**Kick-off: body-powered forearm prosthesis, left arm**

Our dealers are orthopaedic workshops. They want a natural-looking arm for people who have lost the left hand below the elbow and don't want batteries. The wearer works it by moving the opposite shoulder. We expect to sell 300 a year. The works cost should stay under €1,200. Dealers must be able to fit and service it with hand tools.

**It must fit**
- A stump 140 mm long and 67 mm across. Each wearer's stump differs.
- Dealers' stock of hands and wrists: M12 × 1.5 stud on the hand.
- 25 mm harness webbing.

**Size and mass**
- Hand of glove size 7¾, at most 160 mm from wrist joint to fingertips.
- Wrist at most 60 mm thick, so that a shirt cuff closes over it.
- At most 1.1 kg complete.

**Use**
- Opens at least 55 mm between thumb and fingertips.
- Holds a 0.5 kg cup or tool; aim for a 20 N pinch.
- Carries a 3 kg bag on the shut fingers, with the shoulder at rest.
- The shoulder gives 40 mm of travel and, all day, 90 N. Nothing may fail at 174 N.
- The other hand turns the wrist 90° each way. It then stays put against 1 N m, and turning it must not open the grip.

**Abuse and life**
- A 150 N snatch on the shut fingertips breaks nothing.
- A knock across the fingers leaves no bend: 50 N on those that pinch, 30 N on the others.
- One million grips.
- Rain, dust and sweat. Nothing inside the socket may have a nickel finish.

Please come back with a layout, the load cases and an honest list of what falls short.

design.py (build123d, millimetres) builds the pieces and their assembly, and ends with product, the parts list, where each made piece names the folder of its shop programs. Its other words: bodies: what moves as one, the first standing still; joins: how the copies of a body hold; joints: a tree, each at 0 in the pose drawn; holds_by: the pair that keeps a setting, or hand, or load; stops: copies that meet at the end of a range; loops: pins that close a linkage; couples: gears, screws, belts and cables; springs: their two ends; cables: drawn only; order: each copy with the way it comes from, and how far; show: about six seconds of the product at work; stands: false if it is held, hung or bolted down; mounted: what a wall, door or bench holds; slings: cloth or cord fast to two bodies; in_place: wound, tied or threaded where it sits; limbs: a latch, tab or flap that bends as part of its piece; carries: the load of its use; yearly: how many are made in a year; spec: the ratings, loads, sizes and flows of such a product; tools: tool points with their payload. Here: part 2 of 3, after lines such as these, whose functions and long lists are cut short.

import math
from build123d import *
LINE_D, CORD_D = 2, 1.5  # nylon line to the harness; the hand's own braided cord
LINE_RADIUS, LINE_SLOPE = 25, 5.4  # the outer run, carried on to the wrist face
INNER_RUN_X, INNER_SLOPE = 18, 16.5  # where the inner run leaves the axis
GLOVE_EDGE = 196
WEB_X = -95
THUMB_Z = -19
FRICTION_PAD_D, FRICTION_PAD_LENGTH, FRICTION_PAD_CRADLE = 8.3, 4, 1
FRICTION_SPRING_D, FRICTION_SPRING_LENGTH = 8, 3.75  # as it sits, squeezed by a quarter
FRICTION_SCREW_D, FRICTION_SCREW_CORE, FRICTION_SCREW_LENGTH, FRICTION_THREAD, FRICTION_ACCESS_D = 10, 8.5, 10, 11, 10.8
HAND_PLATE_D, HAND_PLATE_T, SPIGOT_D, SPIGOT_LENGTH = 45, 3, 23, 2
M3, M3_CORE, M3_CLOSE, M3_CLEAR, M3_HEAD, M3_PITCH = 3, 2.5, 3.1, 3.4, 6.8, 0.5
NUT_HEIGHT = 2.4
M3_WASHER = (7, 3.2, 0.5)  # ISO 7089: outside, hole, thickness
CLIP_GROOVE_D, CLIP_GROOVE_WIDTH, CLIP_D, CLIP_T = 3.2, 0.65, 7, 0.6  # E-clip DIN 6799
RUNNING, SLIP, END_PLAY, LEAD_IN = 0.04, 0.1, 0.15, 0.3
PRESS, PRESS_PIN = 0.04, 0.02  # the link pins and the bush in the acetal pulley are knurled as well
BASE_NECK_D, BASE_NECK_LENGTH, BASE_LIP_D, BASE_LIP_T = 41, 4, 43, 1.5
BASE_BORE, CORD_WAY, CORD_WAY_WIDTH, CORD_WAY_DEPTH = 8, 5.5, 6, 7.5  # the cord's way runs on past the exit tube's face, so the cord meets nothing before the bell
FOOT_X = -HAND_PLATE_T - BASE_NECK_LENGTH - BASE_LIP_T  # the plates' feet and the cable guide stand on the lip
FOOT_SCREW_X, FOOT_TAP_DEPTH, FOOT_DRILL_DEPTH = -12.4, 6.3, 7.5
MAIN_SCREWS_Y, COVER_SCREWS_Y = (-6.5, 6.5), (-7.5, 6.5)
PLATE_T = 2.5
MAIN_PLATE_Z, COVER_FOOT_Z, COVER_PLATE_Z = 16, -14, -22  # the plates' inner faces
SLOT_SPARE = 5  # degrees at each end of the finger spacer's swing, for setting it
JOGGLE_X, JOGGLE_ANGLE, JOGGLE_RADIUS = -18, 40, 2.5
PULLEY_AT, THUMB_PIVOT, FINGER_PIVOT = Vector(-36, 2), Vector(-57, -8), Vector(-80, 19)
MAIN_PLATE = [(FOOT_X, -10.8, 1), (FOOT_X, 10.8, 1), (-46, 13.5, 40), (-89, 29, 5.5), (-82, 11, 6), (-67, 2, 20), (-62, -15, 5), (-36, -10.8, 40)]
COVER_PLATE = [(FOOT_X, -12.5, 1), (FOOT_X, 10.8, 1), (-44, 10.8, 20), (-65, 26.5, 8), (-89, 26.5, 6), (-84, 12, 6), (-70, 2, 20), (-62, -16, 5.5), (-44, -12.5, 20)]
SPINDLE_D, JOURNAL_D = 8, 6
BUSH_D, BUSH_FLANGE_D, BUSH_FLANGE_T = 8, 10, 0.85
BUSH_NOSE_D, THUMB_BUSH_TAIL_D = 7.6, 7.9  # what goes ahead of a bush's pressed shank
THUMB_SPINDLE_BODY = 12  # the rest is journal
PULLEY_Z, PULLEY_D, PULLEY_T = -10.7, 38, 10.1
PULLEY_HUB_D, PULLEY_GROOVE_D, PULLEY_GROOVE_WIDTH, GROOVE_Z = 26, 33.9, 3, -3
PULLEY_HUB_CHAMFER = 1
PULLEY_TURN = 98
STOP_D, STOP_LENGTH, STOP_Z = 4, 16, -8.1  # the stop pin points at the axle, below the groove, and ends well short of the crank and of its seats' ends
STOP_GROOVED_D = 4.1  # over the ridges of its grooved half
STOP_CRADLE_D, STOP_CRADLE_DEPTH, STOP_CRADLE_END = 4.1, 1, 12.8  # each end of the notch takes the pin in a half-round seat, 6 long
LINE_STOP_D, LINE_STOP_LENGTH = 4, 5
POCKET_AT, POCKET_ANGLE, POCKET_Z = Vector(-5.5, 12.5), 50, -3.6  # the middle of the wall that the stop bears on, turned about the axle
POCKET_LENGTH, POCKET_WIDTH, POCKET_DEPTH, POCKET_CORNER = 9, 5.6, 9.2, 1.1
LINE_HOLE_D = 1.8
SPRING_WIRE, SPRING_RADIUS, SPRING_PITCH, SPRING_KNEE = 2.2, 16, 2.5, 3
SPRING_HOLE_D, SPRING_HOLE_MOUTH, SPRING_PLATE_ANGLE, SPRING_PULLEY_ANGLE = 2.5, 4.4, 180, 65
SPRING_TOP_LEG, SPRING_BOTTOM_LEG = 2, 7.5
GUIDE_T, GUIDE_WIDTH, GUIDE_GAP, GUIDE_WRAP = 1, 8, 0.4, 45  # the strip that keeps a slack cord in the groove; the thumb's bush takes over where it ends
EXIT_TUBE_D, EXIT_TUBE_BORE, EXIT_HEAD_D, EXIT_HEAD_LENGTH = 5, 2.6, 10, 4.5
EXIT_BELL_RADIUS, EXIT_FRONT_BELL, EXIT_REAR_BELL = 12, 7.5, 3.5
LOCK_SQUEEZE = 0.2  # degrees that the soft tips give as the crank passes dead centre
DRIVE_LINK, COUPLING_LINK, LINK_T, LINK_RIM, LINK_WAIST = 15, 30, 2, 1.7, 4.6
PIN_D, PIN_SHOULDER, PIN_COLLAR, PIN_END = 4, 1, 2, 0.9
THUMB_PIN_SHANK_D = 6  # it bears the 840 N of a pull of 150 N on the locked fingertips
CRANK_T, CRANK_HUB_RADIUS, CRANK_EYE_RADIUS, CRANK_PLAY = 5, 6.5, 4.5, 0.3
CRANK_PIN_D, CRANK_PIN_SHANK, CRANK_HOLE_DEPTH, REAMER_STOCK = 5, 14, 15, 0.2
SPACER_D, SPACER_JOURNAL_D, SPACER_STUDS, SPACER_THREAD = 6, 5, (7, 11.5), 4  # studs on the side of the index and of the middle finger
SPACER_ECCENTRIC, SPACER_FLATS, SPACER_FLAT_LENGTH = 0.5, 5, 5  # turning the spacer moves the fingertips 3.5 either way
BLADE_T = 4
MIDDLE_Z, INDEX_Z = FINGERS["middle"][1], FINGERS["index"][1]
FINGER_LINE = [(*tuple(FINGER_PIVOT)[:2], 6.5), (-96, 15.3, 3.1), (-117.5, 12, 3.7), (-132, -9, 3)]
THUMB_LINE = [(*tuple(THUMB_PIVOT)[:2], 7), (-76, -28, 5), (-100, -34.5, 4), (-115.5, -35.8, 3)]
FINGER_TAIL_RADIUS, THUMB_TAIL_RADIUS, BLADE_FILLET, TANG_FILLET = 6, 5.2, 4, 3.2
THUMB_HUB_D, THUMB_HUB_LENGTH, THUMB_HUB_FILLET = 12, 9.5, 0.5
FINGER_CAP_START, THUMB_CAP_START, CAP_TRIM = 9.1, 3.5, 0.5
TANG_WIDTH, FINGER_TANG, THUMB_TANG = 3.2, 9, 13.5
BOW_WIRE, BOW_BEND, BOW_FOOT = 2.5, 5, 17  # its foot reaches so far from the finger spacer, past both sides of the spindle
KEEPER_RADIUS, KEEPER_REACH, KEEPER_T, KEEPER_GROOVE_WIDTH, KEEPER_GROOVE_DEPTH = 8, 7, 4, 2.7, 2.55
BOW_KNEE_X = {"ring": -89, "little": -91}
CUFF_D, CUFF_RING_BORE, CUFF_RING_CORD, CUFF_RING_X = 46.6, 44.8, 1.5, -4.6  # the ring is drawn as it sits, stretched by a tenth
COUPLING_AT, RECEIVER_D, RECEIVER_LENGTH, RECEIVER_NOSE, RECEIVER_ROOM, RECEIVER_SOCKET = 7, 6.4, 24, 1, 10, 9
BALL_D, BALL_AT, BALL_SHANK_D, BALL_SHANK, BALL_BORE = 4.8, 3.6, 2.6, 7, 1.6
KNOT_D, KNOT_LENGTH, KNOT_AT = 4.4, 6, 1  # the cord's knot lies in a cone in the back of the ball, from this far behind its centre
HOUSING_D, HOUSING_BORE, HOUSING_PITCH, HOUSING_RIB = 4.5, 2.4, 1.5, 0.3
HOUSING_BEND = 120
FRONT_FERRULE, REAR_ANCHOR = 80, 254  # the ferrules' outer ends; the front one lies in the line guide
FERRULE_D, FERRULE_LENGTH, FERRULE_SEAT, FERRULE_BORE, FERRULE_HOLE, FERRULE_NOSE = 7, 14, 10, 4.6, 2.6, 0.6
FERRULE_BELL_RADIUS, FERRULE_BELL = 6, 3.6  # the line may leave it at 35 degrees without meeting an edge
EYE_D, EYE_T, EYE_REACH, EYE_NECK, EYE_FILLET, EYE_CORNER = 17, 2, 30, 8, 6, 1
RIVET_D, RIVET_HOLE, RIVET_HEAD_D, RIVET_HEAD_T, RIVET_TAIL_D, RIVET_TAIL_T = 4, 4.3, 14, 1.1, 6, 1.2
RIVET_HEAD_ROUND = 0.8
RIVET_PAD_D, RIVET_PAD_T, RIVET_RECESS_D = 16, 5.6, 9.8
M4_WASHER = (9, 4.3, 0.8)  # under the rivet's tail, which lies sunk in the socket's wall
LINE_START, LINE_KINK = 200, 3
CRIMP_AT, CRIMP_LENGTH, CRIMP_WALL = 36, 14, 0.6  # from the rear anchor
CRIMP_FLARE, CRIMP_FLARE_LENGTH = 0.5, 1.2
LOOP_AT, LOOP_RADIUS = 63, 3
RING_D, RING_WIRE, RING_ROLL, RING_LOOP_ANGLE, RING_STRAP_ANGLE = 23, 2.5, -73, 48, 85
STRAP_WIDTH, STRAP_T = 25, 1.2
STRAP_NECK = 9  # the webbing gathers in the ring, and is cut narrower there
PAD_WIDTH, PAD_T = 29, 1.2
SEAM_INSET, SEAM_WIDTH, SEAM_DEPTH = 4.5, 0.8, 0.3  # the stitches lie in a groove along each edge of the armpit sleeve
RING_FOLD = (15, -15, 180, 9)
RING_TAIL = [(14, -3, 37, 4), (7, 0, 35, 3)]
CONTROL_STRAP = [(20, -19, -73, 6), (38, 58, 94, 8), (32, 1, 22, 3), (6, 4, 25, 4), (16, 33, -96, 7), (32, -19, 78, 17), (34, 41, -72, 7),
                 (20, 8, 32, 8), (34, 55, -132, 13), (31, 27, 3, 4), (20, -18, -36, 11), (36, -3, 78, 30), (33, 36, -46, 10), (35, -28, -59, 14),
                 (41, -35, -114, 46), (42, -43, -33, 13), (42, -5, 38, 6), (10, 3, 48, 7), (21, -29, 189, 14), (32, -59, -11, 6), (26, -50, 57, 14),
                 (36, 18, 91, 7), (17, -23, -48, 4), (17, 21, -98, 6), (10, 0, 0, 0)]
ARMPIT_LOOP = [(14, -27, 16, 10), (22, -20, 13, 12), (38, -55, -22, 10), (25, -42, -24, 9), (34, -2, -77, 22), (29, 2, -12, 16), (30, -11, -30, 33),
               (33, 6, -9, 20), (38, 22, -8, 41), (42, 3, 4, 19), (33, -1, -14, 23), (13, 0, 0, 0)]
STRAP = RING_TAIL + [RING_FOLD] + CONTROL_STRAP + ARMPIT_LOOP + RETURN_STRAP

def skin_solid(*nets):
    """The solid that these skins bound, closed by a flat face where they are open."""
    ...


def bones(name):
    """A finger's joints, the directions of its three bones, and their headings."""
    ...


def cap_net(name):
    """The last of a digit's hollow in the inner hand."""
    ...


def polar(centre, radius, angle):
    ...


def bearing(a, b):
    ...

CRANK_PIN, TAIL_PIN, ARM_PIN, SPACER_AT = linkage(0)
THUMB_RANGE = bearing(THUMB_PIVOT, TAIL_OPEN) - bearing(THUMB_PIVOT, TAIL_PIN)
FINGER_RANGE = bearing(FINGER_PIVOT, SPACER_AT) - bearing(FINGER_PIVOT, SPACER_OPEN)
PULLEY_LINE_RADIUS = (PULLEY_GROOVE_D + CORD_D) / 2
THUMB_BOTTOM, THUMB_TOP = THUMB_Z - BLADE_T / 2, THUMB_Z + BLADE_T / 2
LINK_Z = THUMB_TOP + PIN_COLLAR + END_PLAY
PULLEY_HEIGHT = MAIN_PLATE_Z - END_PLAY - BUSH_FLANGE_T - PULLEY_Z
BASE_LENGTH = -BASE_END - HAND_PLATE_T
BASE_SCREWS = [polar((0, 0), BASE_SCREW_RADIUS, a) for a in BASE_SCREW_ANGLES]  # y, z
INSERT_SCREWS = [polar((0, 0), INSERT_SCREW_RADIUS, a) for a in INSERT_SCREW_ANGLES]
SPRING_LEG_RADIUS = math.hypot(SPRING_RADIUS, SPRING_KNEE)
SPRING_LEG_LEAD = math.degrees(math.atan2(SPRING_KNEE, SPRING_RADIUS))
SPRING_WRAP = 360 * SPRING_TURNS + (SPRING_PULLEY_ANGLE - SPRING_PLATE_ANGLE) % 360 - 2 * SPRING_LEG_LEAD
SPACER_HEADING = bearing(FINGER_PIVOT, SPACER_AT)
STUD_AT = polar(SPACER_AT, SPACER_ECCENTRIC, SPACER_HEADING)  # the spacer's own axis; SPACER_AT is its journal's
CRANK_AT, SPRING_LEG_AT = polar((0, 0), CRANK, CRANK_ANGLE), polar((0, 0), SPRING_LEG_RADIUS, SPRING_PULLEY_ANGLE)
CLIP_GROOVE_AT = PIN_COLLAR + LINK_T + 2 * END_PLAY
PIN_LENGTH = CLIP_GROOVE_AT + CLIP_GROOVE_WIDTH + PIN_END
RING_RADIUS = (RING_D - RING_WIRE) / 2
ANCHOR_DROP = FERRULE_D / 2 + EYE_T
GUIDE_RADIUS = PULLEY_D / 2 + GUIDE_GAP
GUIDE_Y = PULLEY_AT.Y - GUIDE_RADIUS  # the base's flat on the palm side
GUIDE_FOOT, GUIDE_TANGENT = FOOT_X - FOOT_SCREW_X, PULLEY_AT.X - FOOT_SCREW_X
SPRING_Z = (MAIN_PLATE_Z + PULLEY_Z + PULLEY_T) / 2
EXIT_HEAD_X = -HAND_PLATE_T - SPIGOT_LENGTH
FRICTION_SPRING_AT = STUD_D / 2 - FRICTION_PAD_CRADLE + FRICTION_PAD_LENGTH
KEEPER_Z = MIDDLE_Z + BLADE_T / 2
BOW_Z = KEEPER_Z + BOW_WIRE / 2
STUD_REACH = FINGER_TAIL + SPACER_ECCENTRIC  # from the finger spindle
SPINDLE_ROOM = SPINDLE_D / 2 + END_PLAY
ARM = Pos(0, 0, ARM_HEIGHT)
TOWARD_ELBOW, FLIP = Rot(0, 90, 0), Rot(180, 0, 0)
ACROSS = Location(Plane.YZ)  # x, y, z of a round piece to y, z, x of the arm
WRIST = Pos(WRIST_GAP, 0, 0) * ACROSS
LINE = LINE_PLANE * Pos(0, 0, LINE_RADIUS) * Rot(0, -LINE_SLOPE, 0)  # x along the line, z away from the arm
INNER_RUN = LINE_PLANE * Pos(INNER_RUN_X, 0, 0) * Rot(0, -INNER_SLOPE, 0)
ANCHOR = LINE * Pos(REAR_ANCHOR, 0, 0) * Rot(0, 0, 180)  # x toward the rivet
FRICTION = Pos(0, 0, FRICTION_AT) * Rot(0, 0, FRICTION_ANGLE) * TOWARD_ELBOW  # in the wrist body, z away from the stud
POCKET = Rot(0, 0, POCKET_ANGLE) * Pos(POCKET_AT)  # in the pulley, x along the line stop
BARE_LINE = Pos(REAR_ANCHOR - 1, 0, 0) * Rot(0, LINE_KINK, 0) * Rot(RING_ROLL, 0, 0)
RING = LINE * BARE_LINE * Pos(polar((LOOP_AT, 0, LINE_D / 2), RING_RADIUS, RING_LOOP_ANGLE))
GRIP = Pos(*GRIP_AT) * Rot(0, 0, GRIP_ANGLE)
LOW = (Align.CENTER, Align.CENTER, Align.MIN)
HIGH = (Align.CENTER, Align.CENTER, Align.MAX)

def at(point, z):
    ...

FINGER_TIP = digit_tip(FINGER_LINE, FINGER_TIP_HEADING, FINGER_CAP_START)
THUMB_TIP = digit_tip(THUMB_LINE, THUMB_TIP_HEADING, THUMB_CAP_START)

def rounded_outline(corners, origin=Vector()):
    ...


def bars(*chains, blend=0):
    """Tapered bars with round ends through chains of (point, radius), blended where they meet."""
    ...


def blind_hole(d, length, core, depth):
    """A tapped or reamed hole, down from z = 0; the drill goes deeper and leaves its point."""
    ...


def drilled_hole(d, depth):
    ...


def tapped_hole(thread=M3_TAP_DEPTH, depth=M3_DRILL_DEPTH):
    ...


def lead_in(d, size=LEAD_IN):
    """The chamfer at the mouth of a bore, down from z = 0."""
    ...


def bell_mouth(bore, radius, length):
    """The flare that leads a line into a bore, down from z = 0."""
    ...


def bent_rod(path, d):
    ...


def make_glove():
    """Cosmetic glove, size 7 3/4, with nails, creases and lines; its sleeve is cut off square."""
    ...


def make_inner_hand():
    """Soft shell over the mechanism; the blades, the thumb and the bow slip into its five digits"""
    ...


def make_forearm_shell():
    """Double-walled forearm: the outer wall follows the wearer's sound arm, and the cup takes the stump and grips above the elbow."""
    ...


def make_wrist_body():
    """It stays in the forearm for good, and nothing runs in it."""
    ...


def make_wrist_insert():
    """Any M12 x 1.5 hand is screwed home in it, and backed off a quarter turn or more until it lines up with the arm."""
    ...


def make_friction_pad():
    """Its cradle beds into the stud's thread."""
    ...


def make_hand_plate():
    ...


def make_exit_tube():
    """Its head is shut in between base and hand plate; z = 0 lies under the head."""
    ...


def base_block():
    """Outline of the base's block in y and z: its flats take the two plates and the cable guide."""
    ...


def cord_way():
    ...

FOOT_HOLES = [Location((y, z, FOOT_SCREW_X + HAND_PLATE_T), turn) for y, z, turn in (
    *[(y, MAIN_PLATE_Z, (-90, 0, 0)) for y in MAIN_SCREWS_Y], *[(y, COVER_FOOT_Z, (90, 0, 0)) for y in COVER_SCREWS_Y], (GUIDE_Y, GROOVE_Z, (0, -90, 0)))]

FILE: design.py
SPIGOT_SEAT = SPIGOT_LENGTH + SLIP
EXIT_SEAT = SPIGOT_SEAT + EXIT_HEAD_LENGTH


def make_hand_base():
    """Its x and y are the arm's y and z; z = 0 lies on the hand plate."""
    with BuildPart() as base:
        Cylinder(BASE_NECK_D / 2, BASE_NECK_LENGTH, align=HIGH)
        with Locations((0, 0, -BASE_NECK_LENGTH)):
            Cylinder(BASE_LIP_D / 2, BASE_LIP_T, align=HIGH)
        chamfer(base.edges().filter_by(GeomType.CIRCLE).group_by(Axis.Z)[1].sort_by(SortBy.RADIUS)[-1], LEAD_IN)
        extrude(base_block(), BASE_LENGTH, dir=(0, 0, -1))
        # Seats of the hand plate's spigot and of the exit tube's head
        Cylinder(SPIGOT_D / 2, SPIGOT_SEAT, align=HIGH, mode=Mode.SUBTRACT)
        CounterBoreHole(BASE_BORE / 2, EXIT_HEAD_D / 2, EXIT_SEAT)
        extrude(Pos(0, 0, -BASE_LENGTH) * cord_way(), CORD_WAY_DEPTH, dir=(0, 0, 1), mode=Mode.SUBTRACT)
        with Locations(*BASE_SCREWS):
            Hole(M3 / 2)
        with Locations((PULLEY_AT.Y, STOP_Z)):
            Hole(STOP_D / 2)
        with Locations(*FOOT_HOLES):
            add(tapped_hole(FOOT_TAP_DEPTH, FOOT_DRILL_DEPTH), mode=Mode.SUBTRACT)
    return base.part


MAIN_PLATE_SCREWS = [PULLEY_AT, THUMB_PIVOT, FINGER_PIVOT] + [Vector(FOOT_SCREW_X, y) for y in MAIN_SCREWS_Y]
SPRING_HOLE_AT = polar(PULLEY_AT, SPRING_LEG_RADIUS, SPRING_PLATE_ANGLE)
COVER_SCREWS = [(PULLEY_AT, COVER_PLATE_Z), (THUMB_PIVOT, COVER_PLATE_Z)] + [(Vector(FOOT_SCREW_X, y), COVER_FOOT_Z) for y in COVER_SCREWS_Y]
JOGGLE_RUN = (COVER_FOOT_Z - COVER_PLATE_Z) / math.tan(math.radians(JOGGLE_ANGLE))


def make_main_plate():
    with BuildPart() as plate:
        extrude(rounded_outline(MAIN_PLATE), PLATE_T, dir=(0, 0, 1))
        with Locations(*[at(p, PLATE_T) for p in MAIN_PLATE_SCREWS]):
            CounterSinkHole(M3_CLEAR / 2, M3_HEAD / 2, PLATE_T, 90)
        with Locations(Pos(SPRING_HOLE_AT) * FLIP):
            CounterSinkHole(SPRING_HOLE_D / 2, SPRING_HOLE_MOUTH / 2, PLATE_T, 90)
    return plate.part


def cover_outline(longer=0):
    """The cover plate seen along z, with the slot that the finger spacer swings in; its blank is longer at the foot."""
    plan = rounded_outline([(x + longer * (x == FOOT_X), y, radius) for x, y, radius in COVER_PLATE])
    with BuildSketch() as sketch:
        add(plan)
        with BuildLine(mode=Mode.PRIVATE) as swing:
            CenterArc(FINGER_PIVOT, STUD_REACH, SPACER_HEADING + SLOT_SPARE, -FINGER_RANGE - 2 * SLOT_SPARE)
        SlotArc(swing.edge(), SPACER_D + 1, mode=Mode.SUBTRACT)
    return sketch.sketch


def make_cover_plate():
    """Removable plate, joggled to reach the base; it lies as in the arm."""
    foot, top = COVER_FOOT_Z - PLATE_T / 2, COVER_PLATE_Z - PLATE_T / 2
    with BuildPart() as plate:
        with BuildSketch(Plane.XZ):
            with BuildLine():
                FilletPolyline((0, foot), (JOGGLE_X, foot), (JOGGLE_X - JOGGLE_RUN, top), (WEB_X, top), radius=JOGGLE_RADIUS + PLATE_T / 2)
                offset(amount=PLATE_T / 2)
            make_face()
        extrude(amount=HAND_PLATE_D, both=True)
        extrude(cover_outline(), HAND_PLATE_D, both=True, mode=Mode.INTERSECT)
        with Locations(*[at(p, z - PLATE_T) * FLIP for p, z in COVER_SCREWS]):
            CounterSinkHole(M3_CLEAR / 2, M3_HEAD / 2, PLATE_T, 90)
        with Locations(at(FINGER_PIVOT, COVER_PLATE_Z)):
            Hole(JOURNAL_D / 2)
            add(lead_in(JOURNAL_D), mode=Mode.SUBTRACT)
    return plate.part


# Each spindle: length of its body down from the main plate, whole length, and whether the cover plate is screwed to it
SPINDLES = {
    "axle": (0, MAIN_PLATE_Z - COVER_PLATE_Z, True),
    "thumb": (THUMB_SPINDLE_BODY, MAIN_PLATE_Z - COVER_PLATE_Z, True),
    "finger": (MAIN_PLATE_Z - MIDDLE_Z - BLADE_T / 2 - END_PLAY, MAIN_PLATE_Z - INDEX_Z + BLADE_T / 2 + 2 * LEAD_IN, False),
}


def spindle(name):
    shoulder, length, screwed = SPINDLES[name]
    with BuildPart() as part:
        Cylinder((JOURNAL_D - RUNNING) / 2, length, align=LOW)
        if shoulder:
            Cylinder(SPINDLE_D / 2, shoulder, align=LOW)
        rounds = part.edges().filter_by(GeomType.CIRCLE).group_by(Axis.Z)
        chamfer(rounds[0] + rounds[-1], LEAD_IN)
        with Locations(FLIP, *[Pos(0, 0, length)] * screwed):
            add(tapped_hole(), mode=Mode.SUBTRACT)
    return part.part


def make_pulley_axle():
    return spindle("axle")


def make_thumb_spindle():
    return spindle("thumb")


def make_finger_spindle():
    return spindle("finger")


# Each bush: length of its flange, of its pressed shank and of its tail, and the tail's diameter. The bores are reamed through again after pressing
BUSHES = {
    "digit": (BUSH_FLANGE_T, BLADE_T, 0, BUSH_NOSE_D),
    "finger": (MIDDLE_Z - BLADE_T / 2 - COVER_PLATE_Z - END_PLAY, BLADE_T, 0, BUSH_NOSE_D),
    "thumb": (BUSH_FLANGE_T, THUMB_HUB_LENGTH, MAIN_PLATE_Z - THUMB_SPINDLE_BODY - END_PLAY - THUMB_BOTTOM - THUMB_HUB_LENGTH, THUMB_BUSH_TAIL_D),
    "pulley": (BUSH_FLANGE_T, PULLEY_HEIGHT, PULLEY_Z - COVER_PLATE_Z - END_PLAY, BUSH_NOSE_D),
}


def bush(name):
    flange, shank, tail, tail_d = BUSHES[name]
    with BuildPart() as part:
        Cylinder(BUSH_FLANGE_D / 2, flange, align=HIGH)
        Cylinder((BUSH_D + PRESS) / 2, shank, align=LOW)
        chamfer(part.edges().filter_by(GeomType.CIRCLE).sort_by(Axis.Z)[-1], (BUSH_D + PRESS - tail_d) / 2)
        if tail:
            Cylinder(tail_d / 2, shank + tail, align=LOW)
        Hole(JOURNAL_D / 2)
        with Locations(Pos(0, 0, -flange) * FLIP, Pos(0, 0, shank + tail)):
            add(lead_in(JOURNAL_D), mode=Mode.SUBTRACT)
    return part.part


def make_digit_bush():
    return bush("digit")


def make_finger_bush():
    """Its long flange spaces the middle finger from the cover plate."""
    return bush("finger")


def make_thumb_bush():
    """Its tail also keeps a slack cord in the pulley's groove."""
    return bush("thumb")


def make_pulley_bush():
    return bush("pulley")


def make_cable_guide():
    """A strip from the base round the pulley's rim. Its origin is its screw's hole, x runs along the arm and z toward the pulley."""
    with BuildPart() as guide:
        with BuildSketch(Plane.XZ):
            with BuildLine():
                straight = Line((GUIDE_FOOT, 0), (GUIDE_TANGENT, 0))
                JernArc(straight @ 1, straight % 1, GUIDE_RADIUS, -GUIDE_WRAP)
                offset(amount=GUIDE_T, side=Side.LEFT)
            make_face()
        extrude(amount=GUIDE_WIDTH / 2, both=True)
        Hole(M3_CLEAR / 2)
    return guide.part


# ======== Drive


def crank_outline(play=0):
    return bars([(Vector(), CRANK_HUB_RADIUS + play), (CRANK_AT, CRANK_EYE_RADIUS + play)])


def stop_notch():
    """The cut under the pulley's groove: one end meets the stop pin with the hand shut, the other with it open. The crank lies in its middle."""
    flank = STOP_D / 2 - STOP_CRADLE_DEPTH
    with BuildSketch() as notch:
        with Locations((0, flank)):
            Rectangle(2 * PULLEY_D, PULLEY_D, align=(Align.CENTER, Align.MAX))
        with Locations(Rot(0, 0, -PULLEY_TURN) * Pos(0, -flank)):
            Rectangle(2 * PULLEY_D, PULLEY_D, align=(Align.CENTER, Align.MIN), mode=Mode.INTERSECT)
        Circle(PULLEY_D / 2 + STOP_D, mode=Mode.INTERSECT)
        add(crank_outline(CRANK_PLAY))
    return notch.sketch


# Where the drill enters the pulley's rim for the two stop seats, and for the cord; z points out of each
STOP_CRADLES = [Rot(0, 0, turn) * Pos(PULLEY_D / 2, side * (STOP_D - STOP_CRADLE_D) / 2, STOP_Z - PULLEY_Z) * TOWARD_ELBOW for turn, side in ((0, 1), (-PULLEY_TURN, -1))]
STOP_CRADLE_LENGTH = PULLEY_D / 2 - STOP_CRADLE_END
LINE_HOLE_LENGTH = PULLEY_D / 2 + POCKET_AT.X + 1
LINE_HOLE = POCKET * Pos(1 - LINE_HOLE_LENGTH, 0, POCKET_Z - PULLEY_Z) * Rot(0, -90, 0)


def line_pocket():
    with BuildSketch() as pocket, Locations(POCKET):
        RectangleRounded(POCKET_LENGTH, POCKET_WIDTH, POCKET_CORNER, align=(Align.MIN, Align.CENTER))
    return pocket.sketch


def make_pulley():
    with BuildPart() as pulley:
        Cylinder(PULLEY_D / 2, PULLEY_T, align=LOW)
        Cylinder(PULLEY_HUB_D / 2, PULLEY_HEIGHT, align=LOW)
        chamfer(pulley.edges().filter_by(GeomType.CIRCLE).sort_by(Axis.Z)[-1], PULLEY_HUB_CHAMFER)
        with BuildSketch(Plane.XZ):
            with Locations((PULLEY_D / 2, GROOVE_Z - PULLEY_Z)):
                SlotOverall(PULLEY_D - PULLEY_GROOVE_D, PULLEY_GROOVE_WIDTH)
        revolve(axis=Axis.Z, mode=Mode.SUBTRACT)
        with Locations((0, 0, PULLEY_HEIGHT)):
            Hole(BUSH_D / 2)
            add(lead_in(BUSH_D), mode=Mode.SUBTRACT)
        with Locations(*STOP_CRADLES):
            add(drilled_hole(STOP_CRADLE_D, STOP_CRADLE_LENGTH), mode=Mode.SUBTRACT)
        extrude(stop_notch(), CRANK_T, dir=(0, 0, 1), mode=Mode.SUBTRACT)
        with Locations(Pos(CRANK_AT) * FLIP):
            add(blind_hole(CRANK_PIN_D, CRANK_HOLE_DEPTH, CRANK_PIN_D - REAMER_STOCK, CRANK_HOLE_DEPTH + 1), mode=Mode.SUBTRACT)
        with Locations(at(SPRING_LEG_AT, PULLEY_T)):
            CounterSinkHole(SPRING_HOLE_D / 2, SPRING_HOLE_MOUTH / 2, PULLEY_T, 90)
        # Pocket for the cord's stop, and the hole that leads the cord into the groove
        extrude(line_pocket(), POCKET_DEPTH, dir=(0, 0, 1), mode=Mode.SUBTRACT)
        with Locations(LINE_HOLE):
            add(drilled_hole(LINE_HOLE_D, LINE_HOLE_LENGTH), mode=Mode.SUBTRACT)
    return pulley.part


def make_crank():
    with BuildPart() as crank:
        extrude(crank_outline(), CRANK_T, dir=(0, 0, 1))
        for place, size in ((Pos(0, 0, CRANK_T), BUSH_D), (Pos(CRANK_AT) * FLIP, CRANK_PIN_D)):
            with Locations(place):
                Hole(size / 2)
                add(lead_in(size), mode=Mode.SUBTRACT)
    return crank.part


def spring_coil():
    """A left-hand coil, from the pulley up to the main plate; z = 0 is halfway."""
    rise = SPRING_PITCH * SPRING_WRAP / 360
    with BuildLine(mode=Mode.PRIVATE) as straight:
        Helix(SPRING_PITCH, rise, SPRING_RADIUS, center=(0, 0, -rise / 2), lefthand=True)
    return straight.edge().rotate(Axis.Z, SPRING_PULLEY_ANGLE - SPRING_LEG_LEAD)


def spring_path():
    coil, arcs = spring_coil(), math.ceil(SPRING_WRAP / 90)
    with BuildLine() as path:
        add([coil.trim(k / arcs, (k + 1) / arcs) for k in range(arcs)])
        for end, way, leg in ((0, -1, SPRING_BOTTOM_LEG), (1, 1, SPRING_TOP_LEG)):
            along, up = (coil % end) * way, Vector(0, 0, way)
            knee = coil @ end + (along + up) * SPRING_KNEE * math.tan(math.radians(along.get_angle(up)) / 2)
            TangentArc(coil @ end, knee, tangent=along)
            Line(knee, knee + up * leg)
    return path.wire()


def make_closing_spring():
    """Torsion spring, stress-relieved and shot-peened; opening the hand winds it tighter."""
    return bent_rod(spring_path(), SPRING_WIRE)


def link_outline(length, far_d):
    with BuildSketch() as sketch:
        Rectangle(length, LINK_WAIST, align=(Align.MIN, Align.CENTER))
        Circle(PIN_D / 2 + LINK_RIM)
        with Locations((length, 0)):
            Circle(far_d / 2 + LINK_RIM)
        fillet(sketch.vertices().filter_by_position(Axis.X, 1, length - 1), LINK_T)
    return sketch.sketch


def link(length, far_d):
    with BuildPart() as part:
        extrude(link_outline(length, far_d), LINK_T, dir=(0, 0, 1))
        Hole(PIN_D / 2)
        with Locations((length, 0)):
            Hole(far_d / 2)
    return part.part


def make_drive_link():
    return link(DRIVE_LINK, PIN_D)


def make_coupling_link():
    return link(COUPLING_LINK, SPACER_JOURNAL_D)


# Each pin: diameter and length of its shank, and the length under the collar that is seated in metal and knurled
PINS = {"thumb": (THUMB_PIN_SHANK_D, BLADE_T, BLADE_T), "crank": (CRANK_PIN_D, CRANK_PIN_SHANK, CRANK_T)}


def link_pin(name):
    seat, shank, _ = PINS[name]
    with BuildPart() as pin:
        Cylinder((seat + PRESS_PIN) / 2, shank, align=HIGH)
        Cylinder(seat / 2 + PIN_SHOULDER, PIN_COLLAR, align=LOW)
        Cylinder((PIN_D - RUNNING) / 2, PIN_LENGTH, align=LOW)
        rounds = pin.edges().filter_by(GeomType.CIRCLE).sort_by(Axis.Z)
        chamfer([rounds[0], rounds[-1]], LEAD_IN)
        with BuildSketch(Plane.XZ):
            with Locations((CLIP_GROOVE_D / 2, CLIP_GROOVE_AT)):
                Rectangle(PIN_D, CLIP_GROOVE_WIDTH, align=Align.MIN)
        revolve(axis=Axis.Z, mode=Mode.SUBTRACT)
    return pin.part


def make_thumb_pin():
    return link_pin("thumb")


def make_crank_pin():
    return link_pin("crank")


# ======== Digits


def digit_outline(line, tip, tang, tail_radius, *tails):
    """A digit about its pivot: the blade, the tang that takes the cap, and the arms for the links."""
    pivot = Vector(line[0][:2])
    chain = [(Vector(x, y) - pivot, r) for x, y, r in line]
    blade = bars(chain, *[[chain[0], (p - pivot, tail_radius)] for p in tails], blend=BLADE_FILLET)
    with BuildSketch() as sketch:
        add(blade)
        with Locations(Pos(-pivot) * tip * Pos(tang, 0)):
            Rectangle((tip.position - Vector(line[-1][:2])).length + tang, TANG_WIDTH, align=(Align.MAX, Align.CENTER))
        end, radius = chain[-1]
        fillet(sketch.vertices().sort_by_distance(end + Plane(tip).x_dir * radius)[:2], TANG_FILLET)
    return sketch.sketch


def finger_outline():
    return digit_outline(FINGER_LINE, FINGER_TIP, FINGER_TANG, FINGER_TAIL_RADIUS, STUD_AT)


def thumb_outline():
    return digit_outline(THUMB_LINE, THUMB_TIP, THUMB_TANG, THUMB_TAIL_RADIUS, TAIL_PIN, ARM_PIN)


def make_finger_blade():
    with BuildPart() as blade:
        extrude(finger_outline(), BLADE_T, dir=(0, 0, 1))
        Hole(BUSH_D / 2)
        with Locations(FLIP, Pos(0, 0, BLADE_T)):
            add(lead_in(BUSH_D), mode=Mode.SUBTRACT)
        with Locations(STUD_AT - FINGER_PIVOT):
            Hole(M3_CLOSE / 2)
    return blade.part


def make_thumb_lever():
    with BuildPart() as lever:
        extrude(thumb_outline(), BLADE_T, dir=(0, 0, 1))
        Cylinder(THUMB_HUB_D / 2, THUMB_HUB_LENGTH, align=LOW)
        fillet(lever.faces().filter_by(Plane.XY).sort_by(Axis.Z)[1].inner_wires().edges(), THUMB_HUB_FILLET)
        with Locations(FLIP):
            Hole(BUSH_D / 2)
            add(lead_in(BUSH_D), mode=Mode.SUBTRACT)
        with Locations(*[at(p - THUMB_PIVOT, BLADE_T) for p in (TAIL_PIN, ARM_PIN)]):
            Hole(THUMB_PIN_SHANK_D / 2)
            add(lead_in(THUMB_PIN_SHANK_D), mode=Mode.SUBTRACT)
    return lever.part


SPACER_LENGTH = MIDDLE_Z - INDEX_Z - BLADE_T
SPACER_SHOULDER = LINK_Z - END_PLAY - INDEX_Z - BLADE_T / 2


def make_finger_spacer():
    """Ties the two fingers together and is the coupling link's pin. The journal is eccentric: a spanner sets the gap at the fingertips, and the two M3 nuts clamp it."""
    with BuildPart() as spacer:
        with Locations((0, 0, -SPACER_STUDS[0])):
            Cylinder(M3 / 2, SPACER_LENGTH + sum(SPACER_STUDS), align=LOW)
        chamfer(spacer.edges().filter_by(GeomType.CIRCLE), LEAD_IN)
        Cylinder(SPACER_D / 2, SPACER_SHOULDER, align=LOW)
        with Locations((0, 0, SPACER_SHOULDER)):
            with GridLocations(0, SPACER_FLATS + 1, 1, 2):
                Box(SPACER_D, 1, SPACER_FLAT_LENGTH, align=HIGH, mode=Mode.SUBTRACT)
            with Locations((-SPACER_ECCENTRIC, 0)):
                Cylinder((SPACER_JOURNAL_D - RUNNING) / 2, SPACER_LENGTH - SPACER_SHOULDER, align=LOW)
    return spacer.part


def bow_points():
    """From the ring finger's pad down to the middle finger's blade, round the keeper's boss, and up to the little finger's pad."""
    heading, spread = bearing(STUD_AT, FINGER_PIVOT), math.asin((SPINDLE_ROOM + BOW_WIRE / 2 - BOW_BEND) / STUD_REACH)
    apex, legs = polar(STUD_AT, -BOW_BEND / math.sin(spread), heading) + Vector(0, 0, BOW_Z), []
    for (name, knee), side in zip(BOW_KNEE_X.items(), (1, -1)):
        spots = bones(name)[0]
        foot = polar(apex, BOW_BEND / math.tan(spread) + BOW_FOOT, heading + side * math.degrees(spread))
        legs.append([foot, Vector(knee, spots[0].Y, spots[0].Z), *spots])
    return legs[0][::-1] + [apex] + legs[1]


def make_finger_bow():
    """Ring and little finger open with the others, give way to a knock and spring back."""
    with BuildLine() as path:
        FilletPolyline(*bow_points(), radius=BOW_BEND)
    return bent_rod(path.wire(), BOW_WIRE)


def keeper_outline():
    """Its origin is the spacer's stud; x points at the finger spindle, which its notch straddles."""
    with BuildSketch() as sketch:
        Circle(KEEPER_RADIUS)
        Rectangle(KEEPER_REACH, 2 * KEEPER_RADIUS, align=(Align.MIN, Align.CENTER))
        with Locations((KEEPER_REACH, 0)):
            Rectangle(KEEPER_RADIUS, 2 * KEEPER_RADIUS, align=(Align.MIN, Align.CENTER), mode=Mode.SUBTRACT)
        with Locations((STUD_REACH, 0)):
            Circle(SPINDLE_ROOM, mode=Mode.SUBTRACT)
    return sketch.sketch


def keeper_boss(wider=0):
    """The inside of the bow's U, carried on round the spindle."""
    return bars([(Vector(), BOW_BEND - BOW_WIRE / 2 + wider), (Vector(STUD_REACH, 0), SPINDLE_ROOM + wider)])


def make_bow_keeper():
    """Its groove shuts the bow in on the blade. The spacer's nut draws its solid boss down on the blade, and none of that force passes through the wire."""
    with BuildPart() as keeper:
        extrude(keeper_outline(), KEEPER_T, dir=(0, 0, 1))
        with BuildSketch():
            add(keeper_boss(KEEPER_GROOVE_WIDTH))
            add(keeper_boss(), mode=Mode.SUBTRACT)
        extrude(amount=KEEPER_GROOVE_DEPTH, dir=(0, 0, 1), mode=Mode.SUBTRACT)
        Hole(M3_CLOSE / 2)
    return keeper.part


# Each cap: where it sits, with z along its digit, and the length of its tang
CAPS = {"middle": (Pos(0, 0, MIDDLE_Z) * FINGER_TIP * TOWARD_ELBOW, FINGER_TANG), "thumb": (Pos(0, 0, THUMB_Z) * THUMB_TIP * TOWARD_ELBOW, THUMB_TANG)}


def cap(name):
    """It fills the digit's tip in the inner hand, so that the pinch bears on the tang."""
    place, tang = CAPS[name]
    with BuildPart() as part:
        add(place.inverse() * skin_solid(cap_net(name)), clean=False)
        split(bisect_by=Plane.XY.offset(CAP_TRIM))
        Box(BLADE_T, TANG_WIDTH, tang, align=LOW, mode=Mode.SUBTRACT)
    return part.part


def make_tip_cap():
    return cap("middle")


def make_thumb_cap():
    return cap("thumb")


# ======== Cable fittings


def make_anchor_ferrule():
    """Takes the housing's end and its thrust."""
    with BuildPart() as ferrule:
        Cylinder(FERRULE_D / 2, FERRULE_LENGTH, align=LOW)
        fillet(ferrule.edges().filter_by(GeomType.CIRCLE).sort_by(Axis.Z)[0], FERRULE_NOSE)
        Hole(FERRULE_HOLE / 2)
        add(FLIP * bell_mouth(FERRULE_HOLE, FERRULE_BELL_RADIUS, FERRULE_BELL), mode=Mode.SUBTRACT)
        with Locations((0, 0, FERRULE_LENGTH)):
            Cylinder(FERRULE_BORE / 2, FERRULE_SEAT, align=HIGH, mode=Mode.SUBTRACT)
    return ferrule.part


def eye_outline():
    """The rivet's hole is its origin."""
    with BuildSketch() as sketch:
        Circle(EYE_D / 2)
        Rectangle(EYE_REACH - 2 * EYE_CORNER, EYE_NECK, align=(Align.MAX, Align.CENTER))
        corners = sketch.vertices().filter_by_position(Axis.X, -EYE_REACH, 0).group_by(Axis.X)
        fillet(corners[-1], EYE_FILLET)
        fillet(sketch.vertices().group_by(Axis.X)[0], EYE_CORNER)
    return sketch.sketch


def make_anchor_eye():
    with BuildPart() as eye:
        extrude(eye_outline(), EYE_T, dir=(0, 0, 1))
        Hole(RIVET_HOLE / 2)
    return eye.part


RIVET_GRIP = EYE_T + RIVET_PAD_T + M4_WASHER[2]
RIVET_BLANK_LENGTH = RIVET_GRIP + RIVET_TAIL_T * (RIVET_TAIL_D / RIVET_D) ** 2


def rivet_blank(length=RIVET_BLANK_LENGTH):
    with BuildPart() as rivet:
        Cylinder(RIVET_HEAD_D / 2, RIVET_HEAD_T, align=LOW)
        fillet(rivet.edges().filter_by(GeomType.CIRCLE).sort_by(Axis.Z)[-1], RIVET_HEAD_ROUND)
        Cylinder(RIVET_D / 2, length, align=HIGH)
    return rivet.part


def make_anchor_rivet():
    """As set: its tail is upset on a washer inside the shell, and lets the anchor swivel stiffly."""
    with BuildPart() as rivet:
        add(rivet_blank(RIVET_GRIP))
        with Locations((0, 0, -RIVET_GRIP)):
            Cylinder(RIVET_TAIL_D / 2, RIVET_TAIL_T, align=HIGH)
    return rivet.part


# ======== Bought parts


def make_screw(length):
    """ISO 10642 M3"""
    with BuildPart() as screw:
        Cone(M3 / 2, 3.36, 1.86, align=HIGH)
        Cylinder(M3 / 2, length, align=HIGH)
        with BuildSketch():
            RegularPolygon(1, 6, major_radius=False)
        extrude(amount=-1.3, mode=Mode.SUBTRACT)
    return screw.part


def make_nut():
    """ISO 4032 M3"""
    with BuildPart() as nut:
        with BuildSketch():
            RegularPolygon(2.75, 6, major_radius=False)
            Circle(M3 / 2, mode=Mode.SUBTRACT)
        extrude(amount=NUT_HEIGHT)
    return nut.part


def make_clip():
    with BuildPart() as clip:
        with BuildSketch():
            Circle(CLIP_D / 2)
            Circle(CLIP_GROOVE_D / 2, mode=Mode.SUBTRACT)
            Rectangle(CLIP_D, 2.7, align=(Align.MIN, Align.CENTER), mode=Mode.SUBTRACT)
        extrude(amount=CLIP_T)
    return clip.part


def make_stop_pin():
    """ISO 8745; the grooved half is drawn round"""
    with BuildPart() as pin:
        Cylinder(STOP_D / 2, STOP_LENGTH / 2, align=LOW)
        with Locations((0, 0, STOP_LENGTH / 2)):
            Cone(STOP_D / 2, STOP_GROOVED_D / 2, STOP_LENGTH / 2, align=LOW)
        rounds = pin.edges().filter_by(GeomType.CIRCLE).sort_by(Axis.Z)
        chamfer([rounds[0], rounds[-1]], LEAD_IN)
    return pin.part


def make_washer(outside, hole, thickness):
    with BuildPart() as washer:
        Cylinder(outside / 2, thickness, align=LOW)
        Hole(hole / 2)
    return washer.part


def make_guide_screw():
    """ISO 7380 M3 x 6"""
    with BuildPart() as screw:
        with BuildSketch(Plane.XZ):
            with BuildLine():
                Polyline((1.15, 1.65), (0, 1.65), (0, -6), (M3 / 2, -6), (M3 / 2, 0), (2.85, 0), (2.85, 0.3))
                RadiusArc((2.85, 0.3), (1.15, 1.65), -3)
            make_face()
        revolve(axis=Axis.Z)
        with BuildSketch(Plane.XY.offset(1.65)):
            RegularPolygon(1, 6, major_radius=False)
        extrude(amount=-1.1, mode=Mode.SUBTRACT)
    return screw.part

def make_friction_screw():
    """ISO 4026 M10"""
    with BuildPart() as screw:
        Cylinder(FRICTION_SCREW_D / 2, FRICTION_SCREW_LENGTH, align=HIGH)
        chamfer(screw.edges().filter_by(GeomType.CIRCLE).sort_by(Axis.Z)[0], 1)
        with BuildSketch():
            RegularPolygon(2.5, 6, major_radius=False)
        extrude(amount=-4, mode=Mode.SUBTRACT)
    return screw.part


def make_friction_spring():
    with BuildPart() as spring:
        Cylinder(FRICTION_SPRING_D / 2, FRICTION_SPRING_LENGTH, align=LOW)
    return spring.part


def make_ball_terminal():
    """Prosthetic ball terminal, 3/16 inch, for braided cord: drilled right through, with a seat for the knot. It is not swaged, and swivels in the receiver."""
    with BuildPart() as terminal:
        Sphere(BALL_D / 2)
        Cylinder(BALL_SHANK_D / 2, BALL_SHANK, align=HIGH)
        with Locations((0, 0, BALL_D / 2)):
            CounterSinkHole(BALL_BORE / 2, BALL_BORE / 2 + BALL_D / 2 - KNOT_AT, counter_sink_angle=90)
        with Locations(Pos(0, 0, -BALL_SHANK) * FLIP):
            add(lead_in(BALL_BORE), mode=Mode.SUBTRACT)
    return terminal.part


def make_cord_knot():
    """The cord's own end: a stopper knot, pulled tight and backed by a fused bead, so that it can't work out of the slippery braid. Drawn plain"""
    with BuildPart() as knot:
        Cylinder(KNOT_D / 2, KNOT_LENGTH, align=LOW)
        chamfer(knot.edges().filter_by(GeomType.CIRCLE), (KNOT_D - BALL_BORE) / 2)
        Hole(CORD_D / 2)
    return knot.part


def make_ball_receiver():
    """As swaged on the line. Ball and knot go in at the slot in its side, and the ball is drawn forward into its seat."""
    room, slot, keyhole = BALL_D + SLIP, BALL_D + SLIP / 2, BALL_AT + BALL_D / 2
    with BuildPart() as receiver:
        Cylinder(RECEIVER_D / 2, RECEIVER_LENGTH, align=LOW)
        chamfer(receiver.edges().filter_by(GeomType.CIRCLE), RECEIVER_NOSE)
        with Locations((0, 0, BALL_AT)):
            Sphere(room / 2, mode=Mode.SUBTRACT)
            Cylinder(room / 2, RECEIVER_ROOM, align=LOW, mode=Mode.SUBTRACT)
        with BuildSketch(Plane.YZ):
            with Locations((0, keyhole)):
                Circle(slot / 2)
                Rectangle(slot, BALL_AT + RECEIVER_ROOM - keyhole, align=(Align.CENTER, Align.MIN))
        extrude(amount=RECEIVER_D, mode=Mode.SUBTRACT)
        with BuildSketch():
            with Locations((RECEIVER_D / 2, 0)):
                SlotCenterToCenter(RECEIVER_D, BALL_SHANK_D + 2 * SLIP)
        extrude(amount=keyhole, mode=Mode.SUBTRACT)
        with Locations((0, 0, RECEIVER_LENGTH)):
            Cylinder(LINE_D / 2, RECEIVER_SOCKET, align=HIGH, mode=Mode.SUBTRACT)
    return receiver.part


def make_line_stop():
    """As swaged on the cord, whose end is knotted behind it."""
    with BuildPart() as stop:
        Cylinder(LINE_STOP_D / 2, LINE_STOP_LENGTH, align=LOW)
        chamfer(stop.edges().filter_by(GeomType.CIRCLE), LEAD_IN)
        Hole(CORD_D / 2)
    return stop.part


def make_o_ring(bore, cord):
    with BuildPart() as ring:
        Torus((bore + cord) / 2, cord / 2)
    return ring.part


def make_harness_ring():
    with BuildPart() as ring:
        Torus(RING_RADIUS, RING_WIRE / 2)
    return ring.part


def housing_bend():
    """The housing's way from the front ferrule round its bend to just short of the glove's edge, in the frame of the outer run."""
    start = (LINE.inverse() * INNER_RUN * Pos(FRONT_FERRULE + FERRULE_LENGTH - FERRULE_SEAT, 0, 0)).position
    corner = start.X - start.Z / math.tan(math.radians(INNER_SLOPE - LINE_SLOPE))
    with BuildLine() as path:
        FilletPolyline(start, (corner, 0, 0), (GLOVE_EDGE - 2 * HOUSING_PITCH, 0, 0), radius=HOUSING_BEND)
    return path.wire()


def make_cable_housing():
    """Close-wound stainless coil with a liner, sprung in between the two ferrules; it lies as along the line."""
    path, r = housing_bend(), HOUSING_D / 2
    start, end = (path @ 1).X, REAR_ANCHOR - FERRULE_LENGTH + FERRULE_SEAT
    necks = [start + k * HOUSING_PITCH for k in range(1, int((end - FERRULE_SEAT - start) / HOUSING_PITCH) + 1)]
    with BuildPart() as housing:
        with BuildSketch(Plane(path @ 0, z_dir=path % 0)):
            Circle(r)
            Circle(HOUSING_BORE / 2, mode=Mode.SUBTRACT)
        sweep(path=path)
        with BuildSketch():
            with BuildLine():
                Polyline((necks[-1], r - HOUSING_RIB), (necks[-1] + HOUSING_RIB, r), (end, r), (end, HOUSING_BORE / 2), (start, HOUSING_BORE / 2),
                         (start, r), (necks[0] - HOUSING_RIB, r), (necks[0], r - HOUSING_RIB))
                for a, b in zip(necks, necks[1:]):
                    ThreePointArc((a, r - HOUSING_RIB), ((a + b) / 2, r), (b, r - HOUSING_RIB))
            make_face()
        revolve(axis=Axis.X)
    return housing.part


def make_line_end():
    """The straight end of the pull line, which slides in the housing, and its loop round the ring; it lies as along the line."""
    back, neck, tip = LINE_D + 0.1, CRIMP_AT + CRIMP_LENGTH + 2, LOOP_AT + LOOP_RADIUS + 1.1
    eye = [(0, 0), (neck, 0), (tip, back / 2 - LOOP_RADIUS - 0.9), (tip, back / 2 + LOOP_RADIUS + 0.9), (neck, back), (CRIMP_AT, back)]
    with BuildLine() as path:
        FilletPolyline((LINE_START, 0, 0), *[(BARE_LINE * Pos(x, 0, z)).position for x, z in eye], radius=LOOP_RADIUS)
    return bent_rod(path.wire(), LINE_D)


def make_crimp_sleeve():
    """Oval sleeve, as swaged on both legs of the loop; the tool leaves one end flared."""
    apart = LINE_D + 0.1
    with BuildPart() as sleeve:
        for wall, length in ((CRIMP_WALL, CRIMP_LENGTH), (CRIMP_WALL + CRIMP_FLARE, CRIMP_FLARE_LENGTH)):
            with BuildSketch(Plane.YZ):
                with Locations((0, apart / 2)):
                    SlotCenterToCenter(apart, LINE_D + 2 * wall, rotation=90)
                    SlotCenterToCenter(apart, LINE_D, rotation=90, mode=Mode.SUBTRACT)
            extrude(amount=length)
    return sleeve.part


# ======== Harness


def lay(folds, width):
    """Lays a band along its folds from the origin. Gives its spans, each a list of rows of poles (middle, half width across, up), and where it ends."""
    def row(place, skew, half, reach=0, shift=0, lean=0):
        plane = Plane(place)
        return plane.from_local_coords((reach, shift, 0)), plane.y_dir * (half / math.cos(skew)), plane.z_dir - plane.x_dir * lean

    place, used, spans = Location(), 0, []
    last = row(place, 0, width / 2)
    for fold in folds:
        step, skew, angle, zone = fold[0], math.radians(fold[1]), math.radians(fold[2]), fold[3]
        half, run = (STRAP_NECK if fold is RING_FOLD else width) / 2, zone / 2 / math.cos(skew)
        place *= Pos(step - used - run, 0, 0) * Rot(0, 0, -fold[1])
        spans.append([last, row(place, skew, half)])
        count = math.ceil(abs(fold[2]) / 60)
        for _ in range(count):
            radius, shift, lean = zone / angle, zone * math.tan(skew) / count, 4 / 3 * math.tan(angle / count / 4)
            start, place = place, place * Pos(0, shift, radius) * Rot(0, -fold[2] / count, 0) * Pos(0, 0, -radius)
            spans.append([row(start, skew, half), row(start, skew, half, radius * lean, shift / 3, lean),
                          row(place, skew, half, -radius * lean, -shift / 3, -lean), row(place, skew, half)])
        last, used = spans[-1][-1], run
        place *= Rot(0, 0, fold[1])
    return spans, place


def band(folds, width, inside, outside, seams=()):
    """The layer between two heights over the middle of the webbing. Its outside has a groove at each seam, so far from its middle."""
    spans, floor = lay(folds, width)[0], outside - math.copysign(SEAM_DEPTH, outside)
    grooves = [((2 * seam + side * SEAM_WIDTH) / width, h) for seam in seams for side, h in ((1, outside), (1, floor), (-1, floor), (-1, outside))]
    corners = [(-1, inside), (1, inside), (1, outside), *grooves, (-1, outside)]
    sections = [[[middle + across * v + up * h for v, h in corners] for middle, across, up in span] for span in spans]
    faces = [Face(Wire.make_polygon(end)) for end in (sections[0][0], sections[-1][-1])]
    faces += [Face.make_bezier_surface([[points[k - 1], points[k]] for points in span]) for span in sections for k in range(len(corners))]
    with BuildPart() as part:
        add(Solid(Shell(faces)), clean=False)
    return part.part


def make_harness_strap():
    """Figure-nine harness: folded through the ring, round the far armpit, and sewn to itself at the crossing and at both ends; the stitches are not drawn"""
    return band(STRAP, STRAP_WIDTH, -STRAP_T / 2, STRAP_T / 2)


PAD_LAYERS = {"outer": (STRAP_T / 2, STRAP_T / 2 + PAD_T), "inner": (-STRAP_T / 2, -STRAP_T / 2 - PAD_T)}
PAD_SEAMS = (PAD_WIDTH / 2 - SEAM_INSET, SEAM_INSET - PAD_WIDTH / 2)


def make_armpit_cover():
    return band(ARMPIT_LOOP, PAD_WIDTH, *PAD_LAYERS["outer"], PAD_SEAMS)


def make_armpit_lining():
    return band(ARMPIT_LOOP, PAD_WIDTH, *PAD_LAYERS["inner"], PAD_SEAMS)


RING_SEAT = Rot(0, 0, RING_STRAP_ANGLE) * Pos(RING_RADIUS - 0.1, RING_FOLD[3] * math.tan(math.radians(RING_FOLD[1])) / 2, -RING_FOLD[3] / math.pi) * Rot(0, 0, RING_FOLD[1])
HARNESS = RING * RING_SEAT * lay(RING_TAIL + [RING_FOLD], STRAP_WIDTH)[1].inverse()
ARMPIT = HARNESS * lay(RING_TAIL + [RING_FOLD] + CONTROL_STRAP, STRAP_WIDTH)[1]


if __name__ == "__main__":
    short_screw, long_screw, nut, clip = make_screw(8), make_screw(10), make_nut(), make_clip()
    blade, thumb_pin, tip_cap, ferrule = make_finger_blade(), make_thumb_pin(), make_tip_cap(), make_anchor_ferrule()
    base, plate_top, friction = ARM * Pos(-HAND_PLATE_T, 0, 0) * ACROSS, MAIN_PLATE_Z + PLATE_T, ARM * WRIST * FRICTION
    guide, coupling = ARM * Pos(FOOT_SCREW_X, GUIDE_Y, GROOVE_Z) * Rot(-90, 0, 0), ARM * INNER_RUN * Pos(COUPLING_AT, 0, 0) * TOWARD_ELBOW
    assembly = Compound(children=[
        ARM * make_forearm_shell(),  # Forearm shell-1
        ARM * WRIST * make_wrist_body(),  # Wrist body-1
        ARM * WRIST * make_wrist_insert(),  # Wrist insert-1
        friction * Pos(0, 0, FRICTION_SPRING_AT - FRICTION_PAD_LENGTH) * make_friction_pad(),  # Friction pad-1
        friction * Pos(0, 0, FRICTION_SPRING_AT) * make_friction_spring(),  # Friction spring-1
        friction * Pos(0, 0, FRICTION_SPRING_AT + FRICTION_SPRING_LENGTH + FRICTION_SCREW_LENGTH) * make_friction_screw(),  # Friction screw-1
        *[ARM * place * TOWARD_ELBOW * ferrule for place in (INNER_RUN * Pos(FRONT_FERRULE, 0, 0), ANCHOR)],  # Anchor ferrule
        ARM * ANCHOR * Pos(EYE_REACH, 0, -ANCHOR_DROP) * make_anchor_eye(),  # Anchor eye-1
        ARM * ANCHOR * Pos(EYE_REACH, 0, EYE_T - ANCHOR_DROP) * make_anchor_rivet(),  # Anchor rivet-1
        ARM * ANCHOR * Pos(EYE_REACH, 0, EYE_T - ANCHOR_DROP - RIVET_GRIP) * make_washer(*M4_WASHER),  # Rivet washer-1
        ARM * LINE * make_cable_housing(),  # Cable housing-1
        coupling * make_ball_receiver(),  # Ball receiver-1
        coupling * Pos(0, 0, BALL_AT) * make_ball_terminal(),  # Ball terminal-1
        coupling * Pos(0, 0, BALL_AT + KNOT_AT) * make_cord_knot(),  # Cord knot-1
        ARM * ACROSS * make_hand_plate(),  # Hand plate-1
        ARM * Pos(EXIT_HEAD_X, 0, 0) * ACROSS * make_exit_tube(),  # Exit tube-1
        base * make_hand_base(),  # Hand base-1
        *[ARM * ACROSS * Pos(p) * long_screw for p in BASE_SCREWS],  # Long screw
        base * Pos(PULLEY_AT.Y, STOP_Z, -SPIGOT_SEAT - STOP_LENGTH) * make_stop_pin(),  # Stop pin-1
        guide * make_cable_guide(),  # Cable guide-1
        guide * Pos(0, 0, -GUIDE_T) * FLIP * make_guide_screw(),  # Guide screw-1
        ARM * Pos(0, 0, MAIN_PLATE_Z) * make_main_plate(),  # Main plate-1
        *[ARM * at(p, plate_top) * short_screw for p in MAIN_PLATE_SCREWS],  # Short screw
        ARM * at(PULLEY_AT, MAIN_PLATE_Z) * FLIP * make_pulley_axle(),  # Pulley axle-1
        ARM * at(THUMB_PIVOT, MAIN_PLATE_Z) * FLIP * make_thumb_spindle(),  # Thumb spindle-1
        ARM * at(FINGER_PIVOT, MAIN_PLATE_Z) * FLIP * make_finger_spindle(),  # Finger spindle-1
        ARM * make_cover_plate(),  # Cover plate-1
        *[ARM * at(p, z - PLATE_T) * FLIP * short_screw for p, z in COVER_SCREWS],  # Short screw
        *[ARM * WRIST * Pos(p) * FLIP * short_screw for p in INSERT_SCREWS],  # Short screw
        ARM * at(PULLEY_AT, SPRING_Z) * make_closing_spring(),  # Closing spring-1
        ARM * at(PULLEY_AT, PULLEY_Z) * make_pulley(),  # Pulley-1
        ARM * at(PULLEY_AT, PULLEY_Z + PULLEY_HEIGHT) * FLIP * make_pulley_bush(),  # Pulley bush-1
        ARM * at(PULLEY_AT, POCKET_Z) * POCKET * TOWARD_ELBOW * make_line_stop(),  # Line stop-1
        ARM * at(PULLEY_AT, PULLEY_Z) * make_crank(),  # Crank-1
        ARM * at(CRANK_PIN, PULLEY_Z) * FLIP * make_crank_pin(),  # Crank pin-1
        ARM * at(CRANK_PIN, LINK_Z) * Rot(0, 0, bearing(CRANK_PIN, TAIL_PIN)) * make_drive_link(),  # Drive link-1
        ARM * at(ARM_PIN, LINK_Z) * Rot(0, 0, bearing(ARM_PIN, SPACER_AT)) * make_coupling_link(),  # Coupling link-1
        ARM * at(THUMB_PIVOT, THUMB_BOTTOM) * make_thumb_lever(),  # Thumb lever-1
        ARM * at(THUMB_PIVOT, THUMB_BOTTOM) * make_thumb_bush(),  # Thumb bush-1
        *[ARM * at(p, THUMB_TOP) * thumb_pin for p in (TAIL_PIN, ARM_PIN)],  # Thumb pin
        ARM * at(CRANK_PIN, PULLEY_Z - CLIP_GROOVE_AT) * FLIP * Rot(0, 0, 180) * clip,  # Link clip-1
        *[ARM * at(p, THUMB_TOP + CLIP_GROOVE_AT) * Rot(0, 0, 90) * clip for p in (TAIL_PIN, ARM_PIN)],  # Link clip
        *[ARM * at(FINGER_PIVOT, z - BLADE_T / 2) * blade for z in (MIDDLE_Z, INDEX_Z)],  # Finger blade
        ARM * at(FINGER_PIVOT, MIDDLE_Z - BLADE_T / 2) * make_finger_bush(),  # Finger bush-1
        ARM * at(FINGER_PIVOT, INDEX_Z + BLADE_T / 2) * FLIP * make_digit_bush(),  # Digit bush-1
        ARM * at(STUD_AT, INDEX_Z + BLADE_T / 2) * Rot(0, 0, SPACER_HEADING) * make_finger_spacer(),  # Finger spacer-1
        ARM * make_finger_bow(),  # Finger bow-1
        ARM * at(STUD_AT, KEEPER_Z) * Rot(0, 0, SPACER_HEADING + 180) * make_bow_keeper(),  # Bow keeper-1
        ARM * at(STUD_AT, KEEPER_Z + KEEPER_T) * make_washer(*M3_WASHER),  # Bow washer-1
        *[ARM * at(STUD_AT, z) * nut for z in (KEEPER_Z + KEEPER_T + M3_WASHER[2], INDEX_Z - BLADE_T / 2 - NUT_HEIGHT)],  # Spacer nut
        *[ARM * Pos(0, 0, z) * FINGER_TIP * TOWARD_ELBOW * tip_cap for z in (MIDDLE_Z, INDEX_Z)],  # Tip cap
        ARM * CAPS["thumb"][0] * make_thumb_cap(),  # Thumb cap-1
        ARM * GRIP * make_inner_hand(),  # Inner hand-1
        ARM * Pos(CUFF_RING_X, 0, 0) * ACROSS * make_o_ring(CUFF_RING_BORE, CUFF_RING_CORD),  # Retaining ring-1
        ARM * GRIP * make_glove(),  # Glove-1
        ARM * LINE * make_line_end(),  # Pull line-1
        ARM * LINE * BARE_LINE * Pos(CRIMP_AT, 0, 0) * make_crimp_sleeve(),  # Crimp sleeve-1
        ARM * RING * make_harness_ring(),  # Harness ring-1
        ARM * HARNESS * make_harness_strap(),  # Harness strap-1
        ARM * ARMPIT * make_armpit_cover(),  # Armpit cover-1
        ARM * ARMPIT * make_armpit_lining(),  # Armpit lining-1
    ])


def world(place, x=0, y=0, z=0):
    return [round(v, 3) for v in (ARM * place * Pos(x, y, z)).position]


def way(place, x=0, y=0, z=0):
    return [round(v, 4) for v in (place * Pos(x, y, z)).position - place.position]


def copies(name, *numbers):
    return [f"{name}-{n}" for n in numbers or (1,)]


def made(name, material, finish, **more):
    return {name: {"folder": name.lower().replace(" ", "_"), "material": material, "finish": finish, **more}}


def put(names, side, travel):
    return {"put": names, "from": side, "travel": travel}


def hinge(name, on, point, z, **more):
    return {"name": name, "type": "hinge", "on": on, "moves": name, "at": world(at(point, z)), "axis": UP, **more}


def in_groove(body, angle):
    place = at(PULLEY_AT, GROOVE_Z) * Rot(0, 0, angle)
    return [body, world(place, PULLEY_LINE_RADIUS), way(place, y=1)]


def on_bell(angle, side, throat):
    """A point of the cord on one of the exit tube's bells, which turn it from the axis toward this side of the arm; the front one has angles below 0."""
    place = Rot(side - 90, 0, 0) * Pos(throat, 0, EXIT_TUBE_BORE / 2 + EXIT_BELL_RADIUS) * Rot(0, -angle, 0)
    return [world(place, z=-EXIT_BELL_RADIUS - CORD_D / 2), way(place, 1)]


UP, DOWN, FRONT, BACK = [0, 0, 1], [0, 0, -1], [-1, 0, 0], [1, 0, 0]
STEEL, BRONZE, ALUMINIUM = "stainless steel 303", "phosphor bronze", "aluminium 6061-T6"
DIGIT_ALLOY, LINK_STEEL = "aluminium 7075-T6", "structural steel S355"
COUPLING = "prosthetic cable coupling, 3/16 inch through-drilled ball terminal for braided cord and receiver, stainless"
FRICTION_WAY, CORD_STOP = way(WRIST * FRICTION, z=1), at(PULLEY_AT, POCKET_Z) * POCKET
SPRING_TIPS = [at(PULLEY_AT, SPRING_Z) * Pos(spring_path() @ end) for end in (1, 0)]
# Glove and inner hand stretch with the digits. For each: its pivot, range, tip, and a point's height in that tip
DIGITS = {"fingers": (FINGER_PIVOT, [-FINGER_RANGE, LOCK_SQUEEZE], FINGER_TIP, MIDDLE_Z), "thumb": (THUMB_PIVOT, [-LOCK_SQUEEZE, THUMB_RANGE], THUMB_TIP, THUMB_Z)}
SOFT_FINGERS = [[-90, 0, -45], [-3, 70, 45]]
SOFT_DIGITS = [("Inner hand", "fingers", SOFT_FINGERS), ("Inner hand", "thumb", [[-90, -50, -45], [8, 0, -0.45]]),
               ("Glove", "fingers", SOFT_FINGERS), ("Glove", "thumb", [[-90, -50, -45], [26, 0, 8]])]

product = {
    "name": "Body-powered forearm prosthesis",
    "yearly": 300,
    "pieces": {
        **made("Forearm shell", "PA12", "#e0925e paint"),
        **made("Wrist body", ALUMINIUM, "aluminium"),
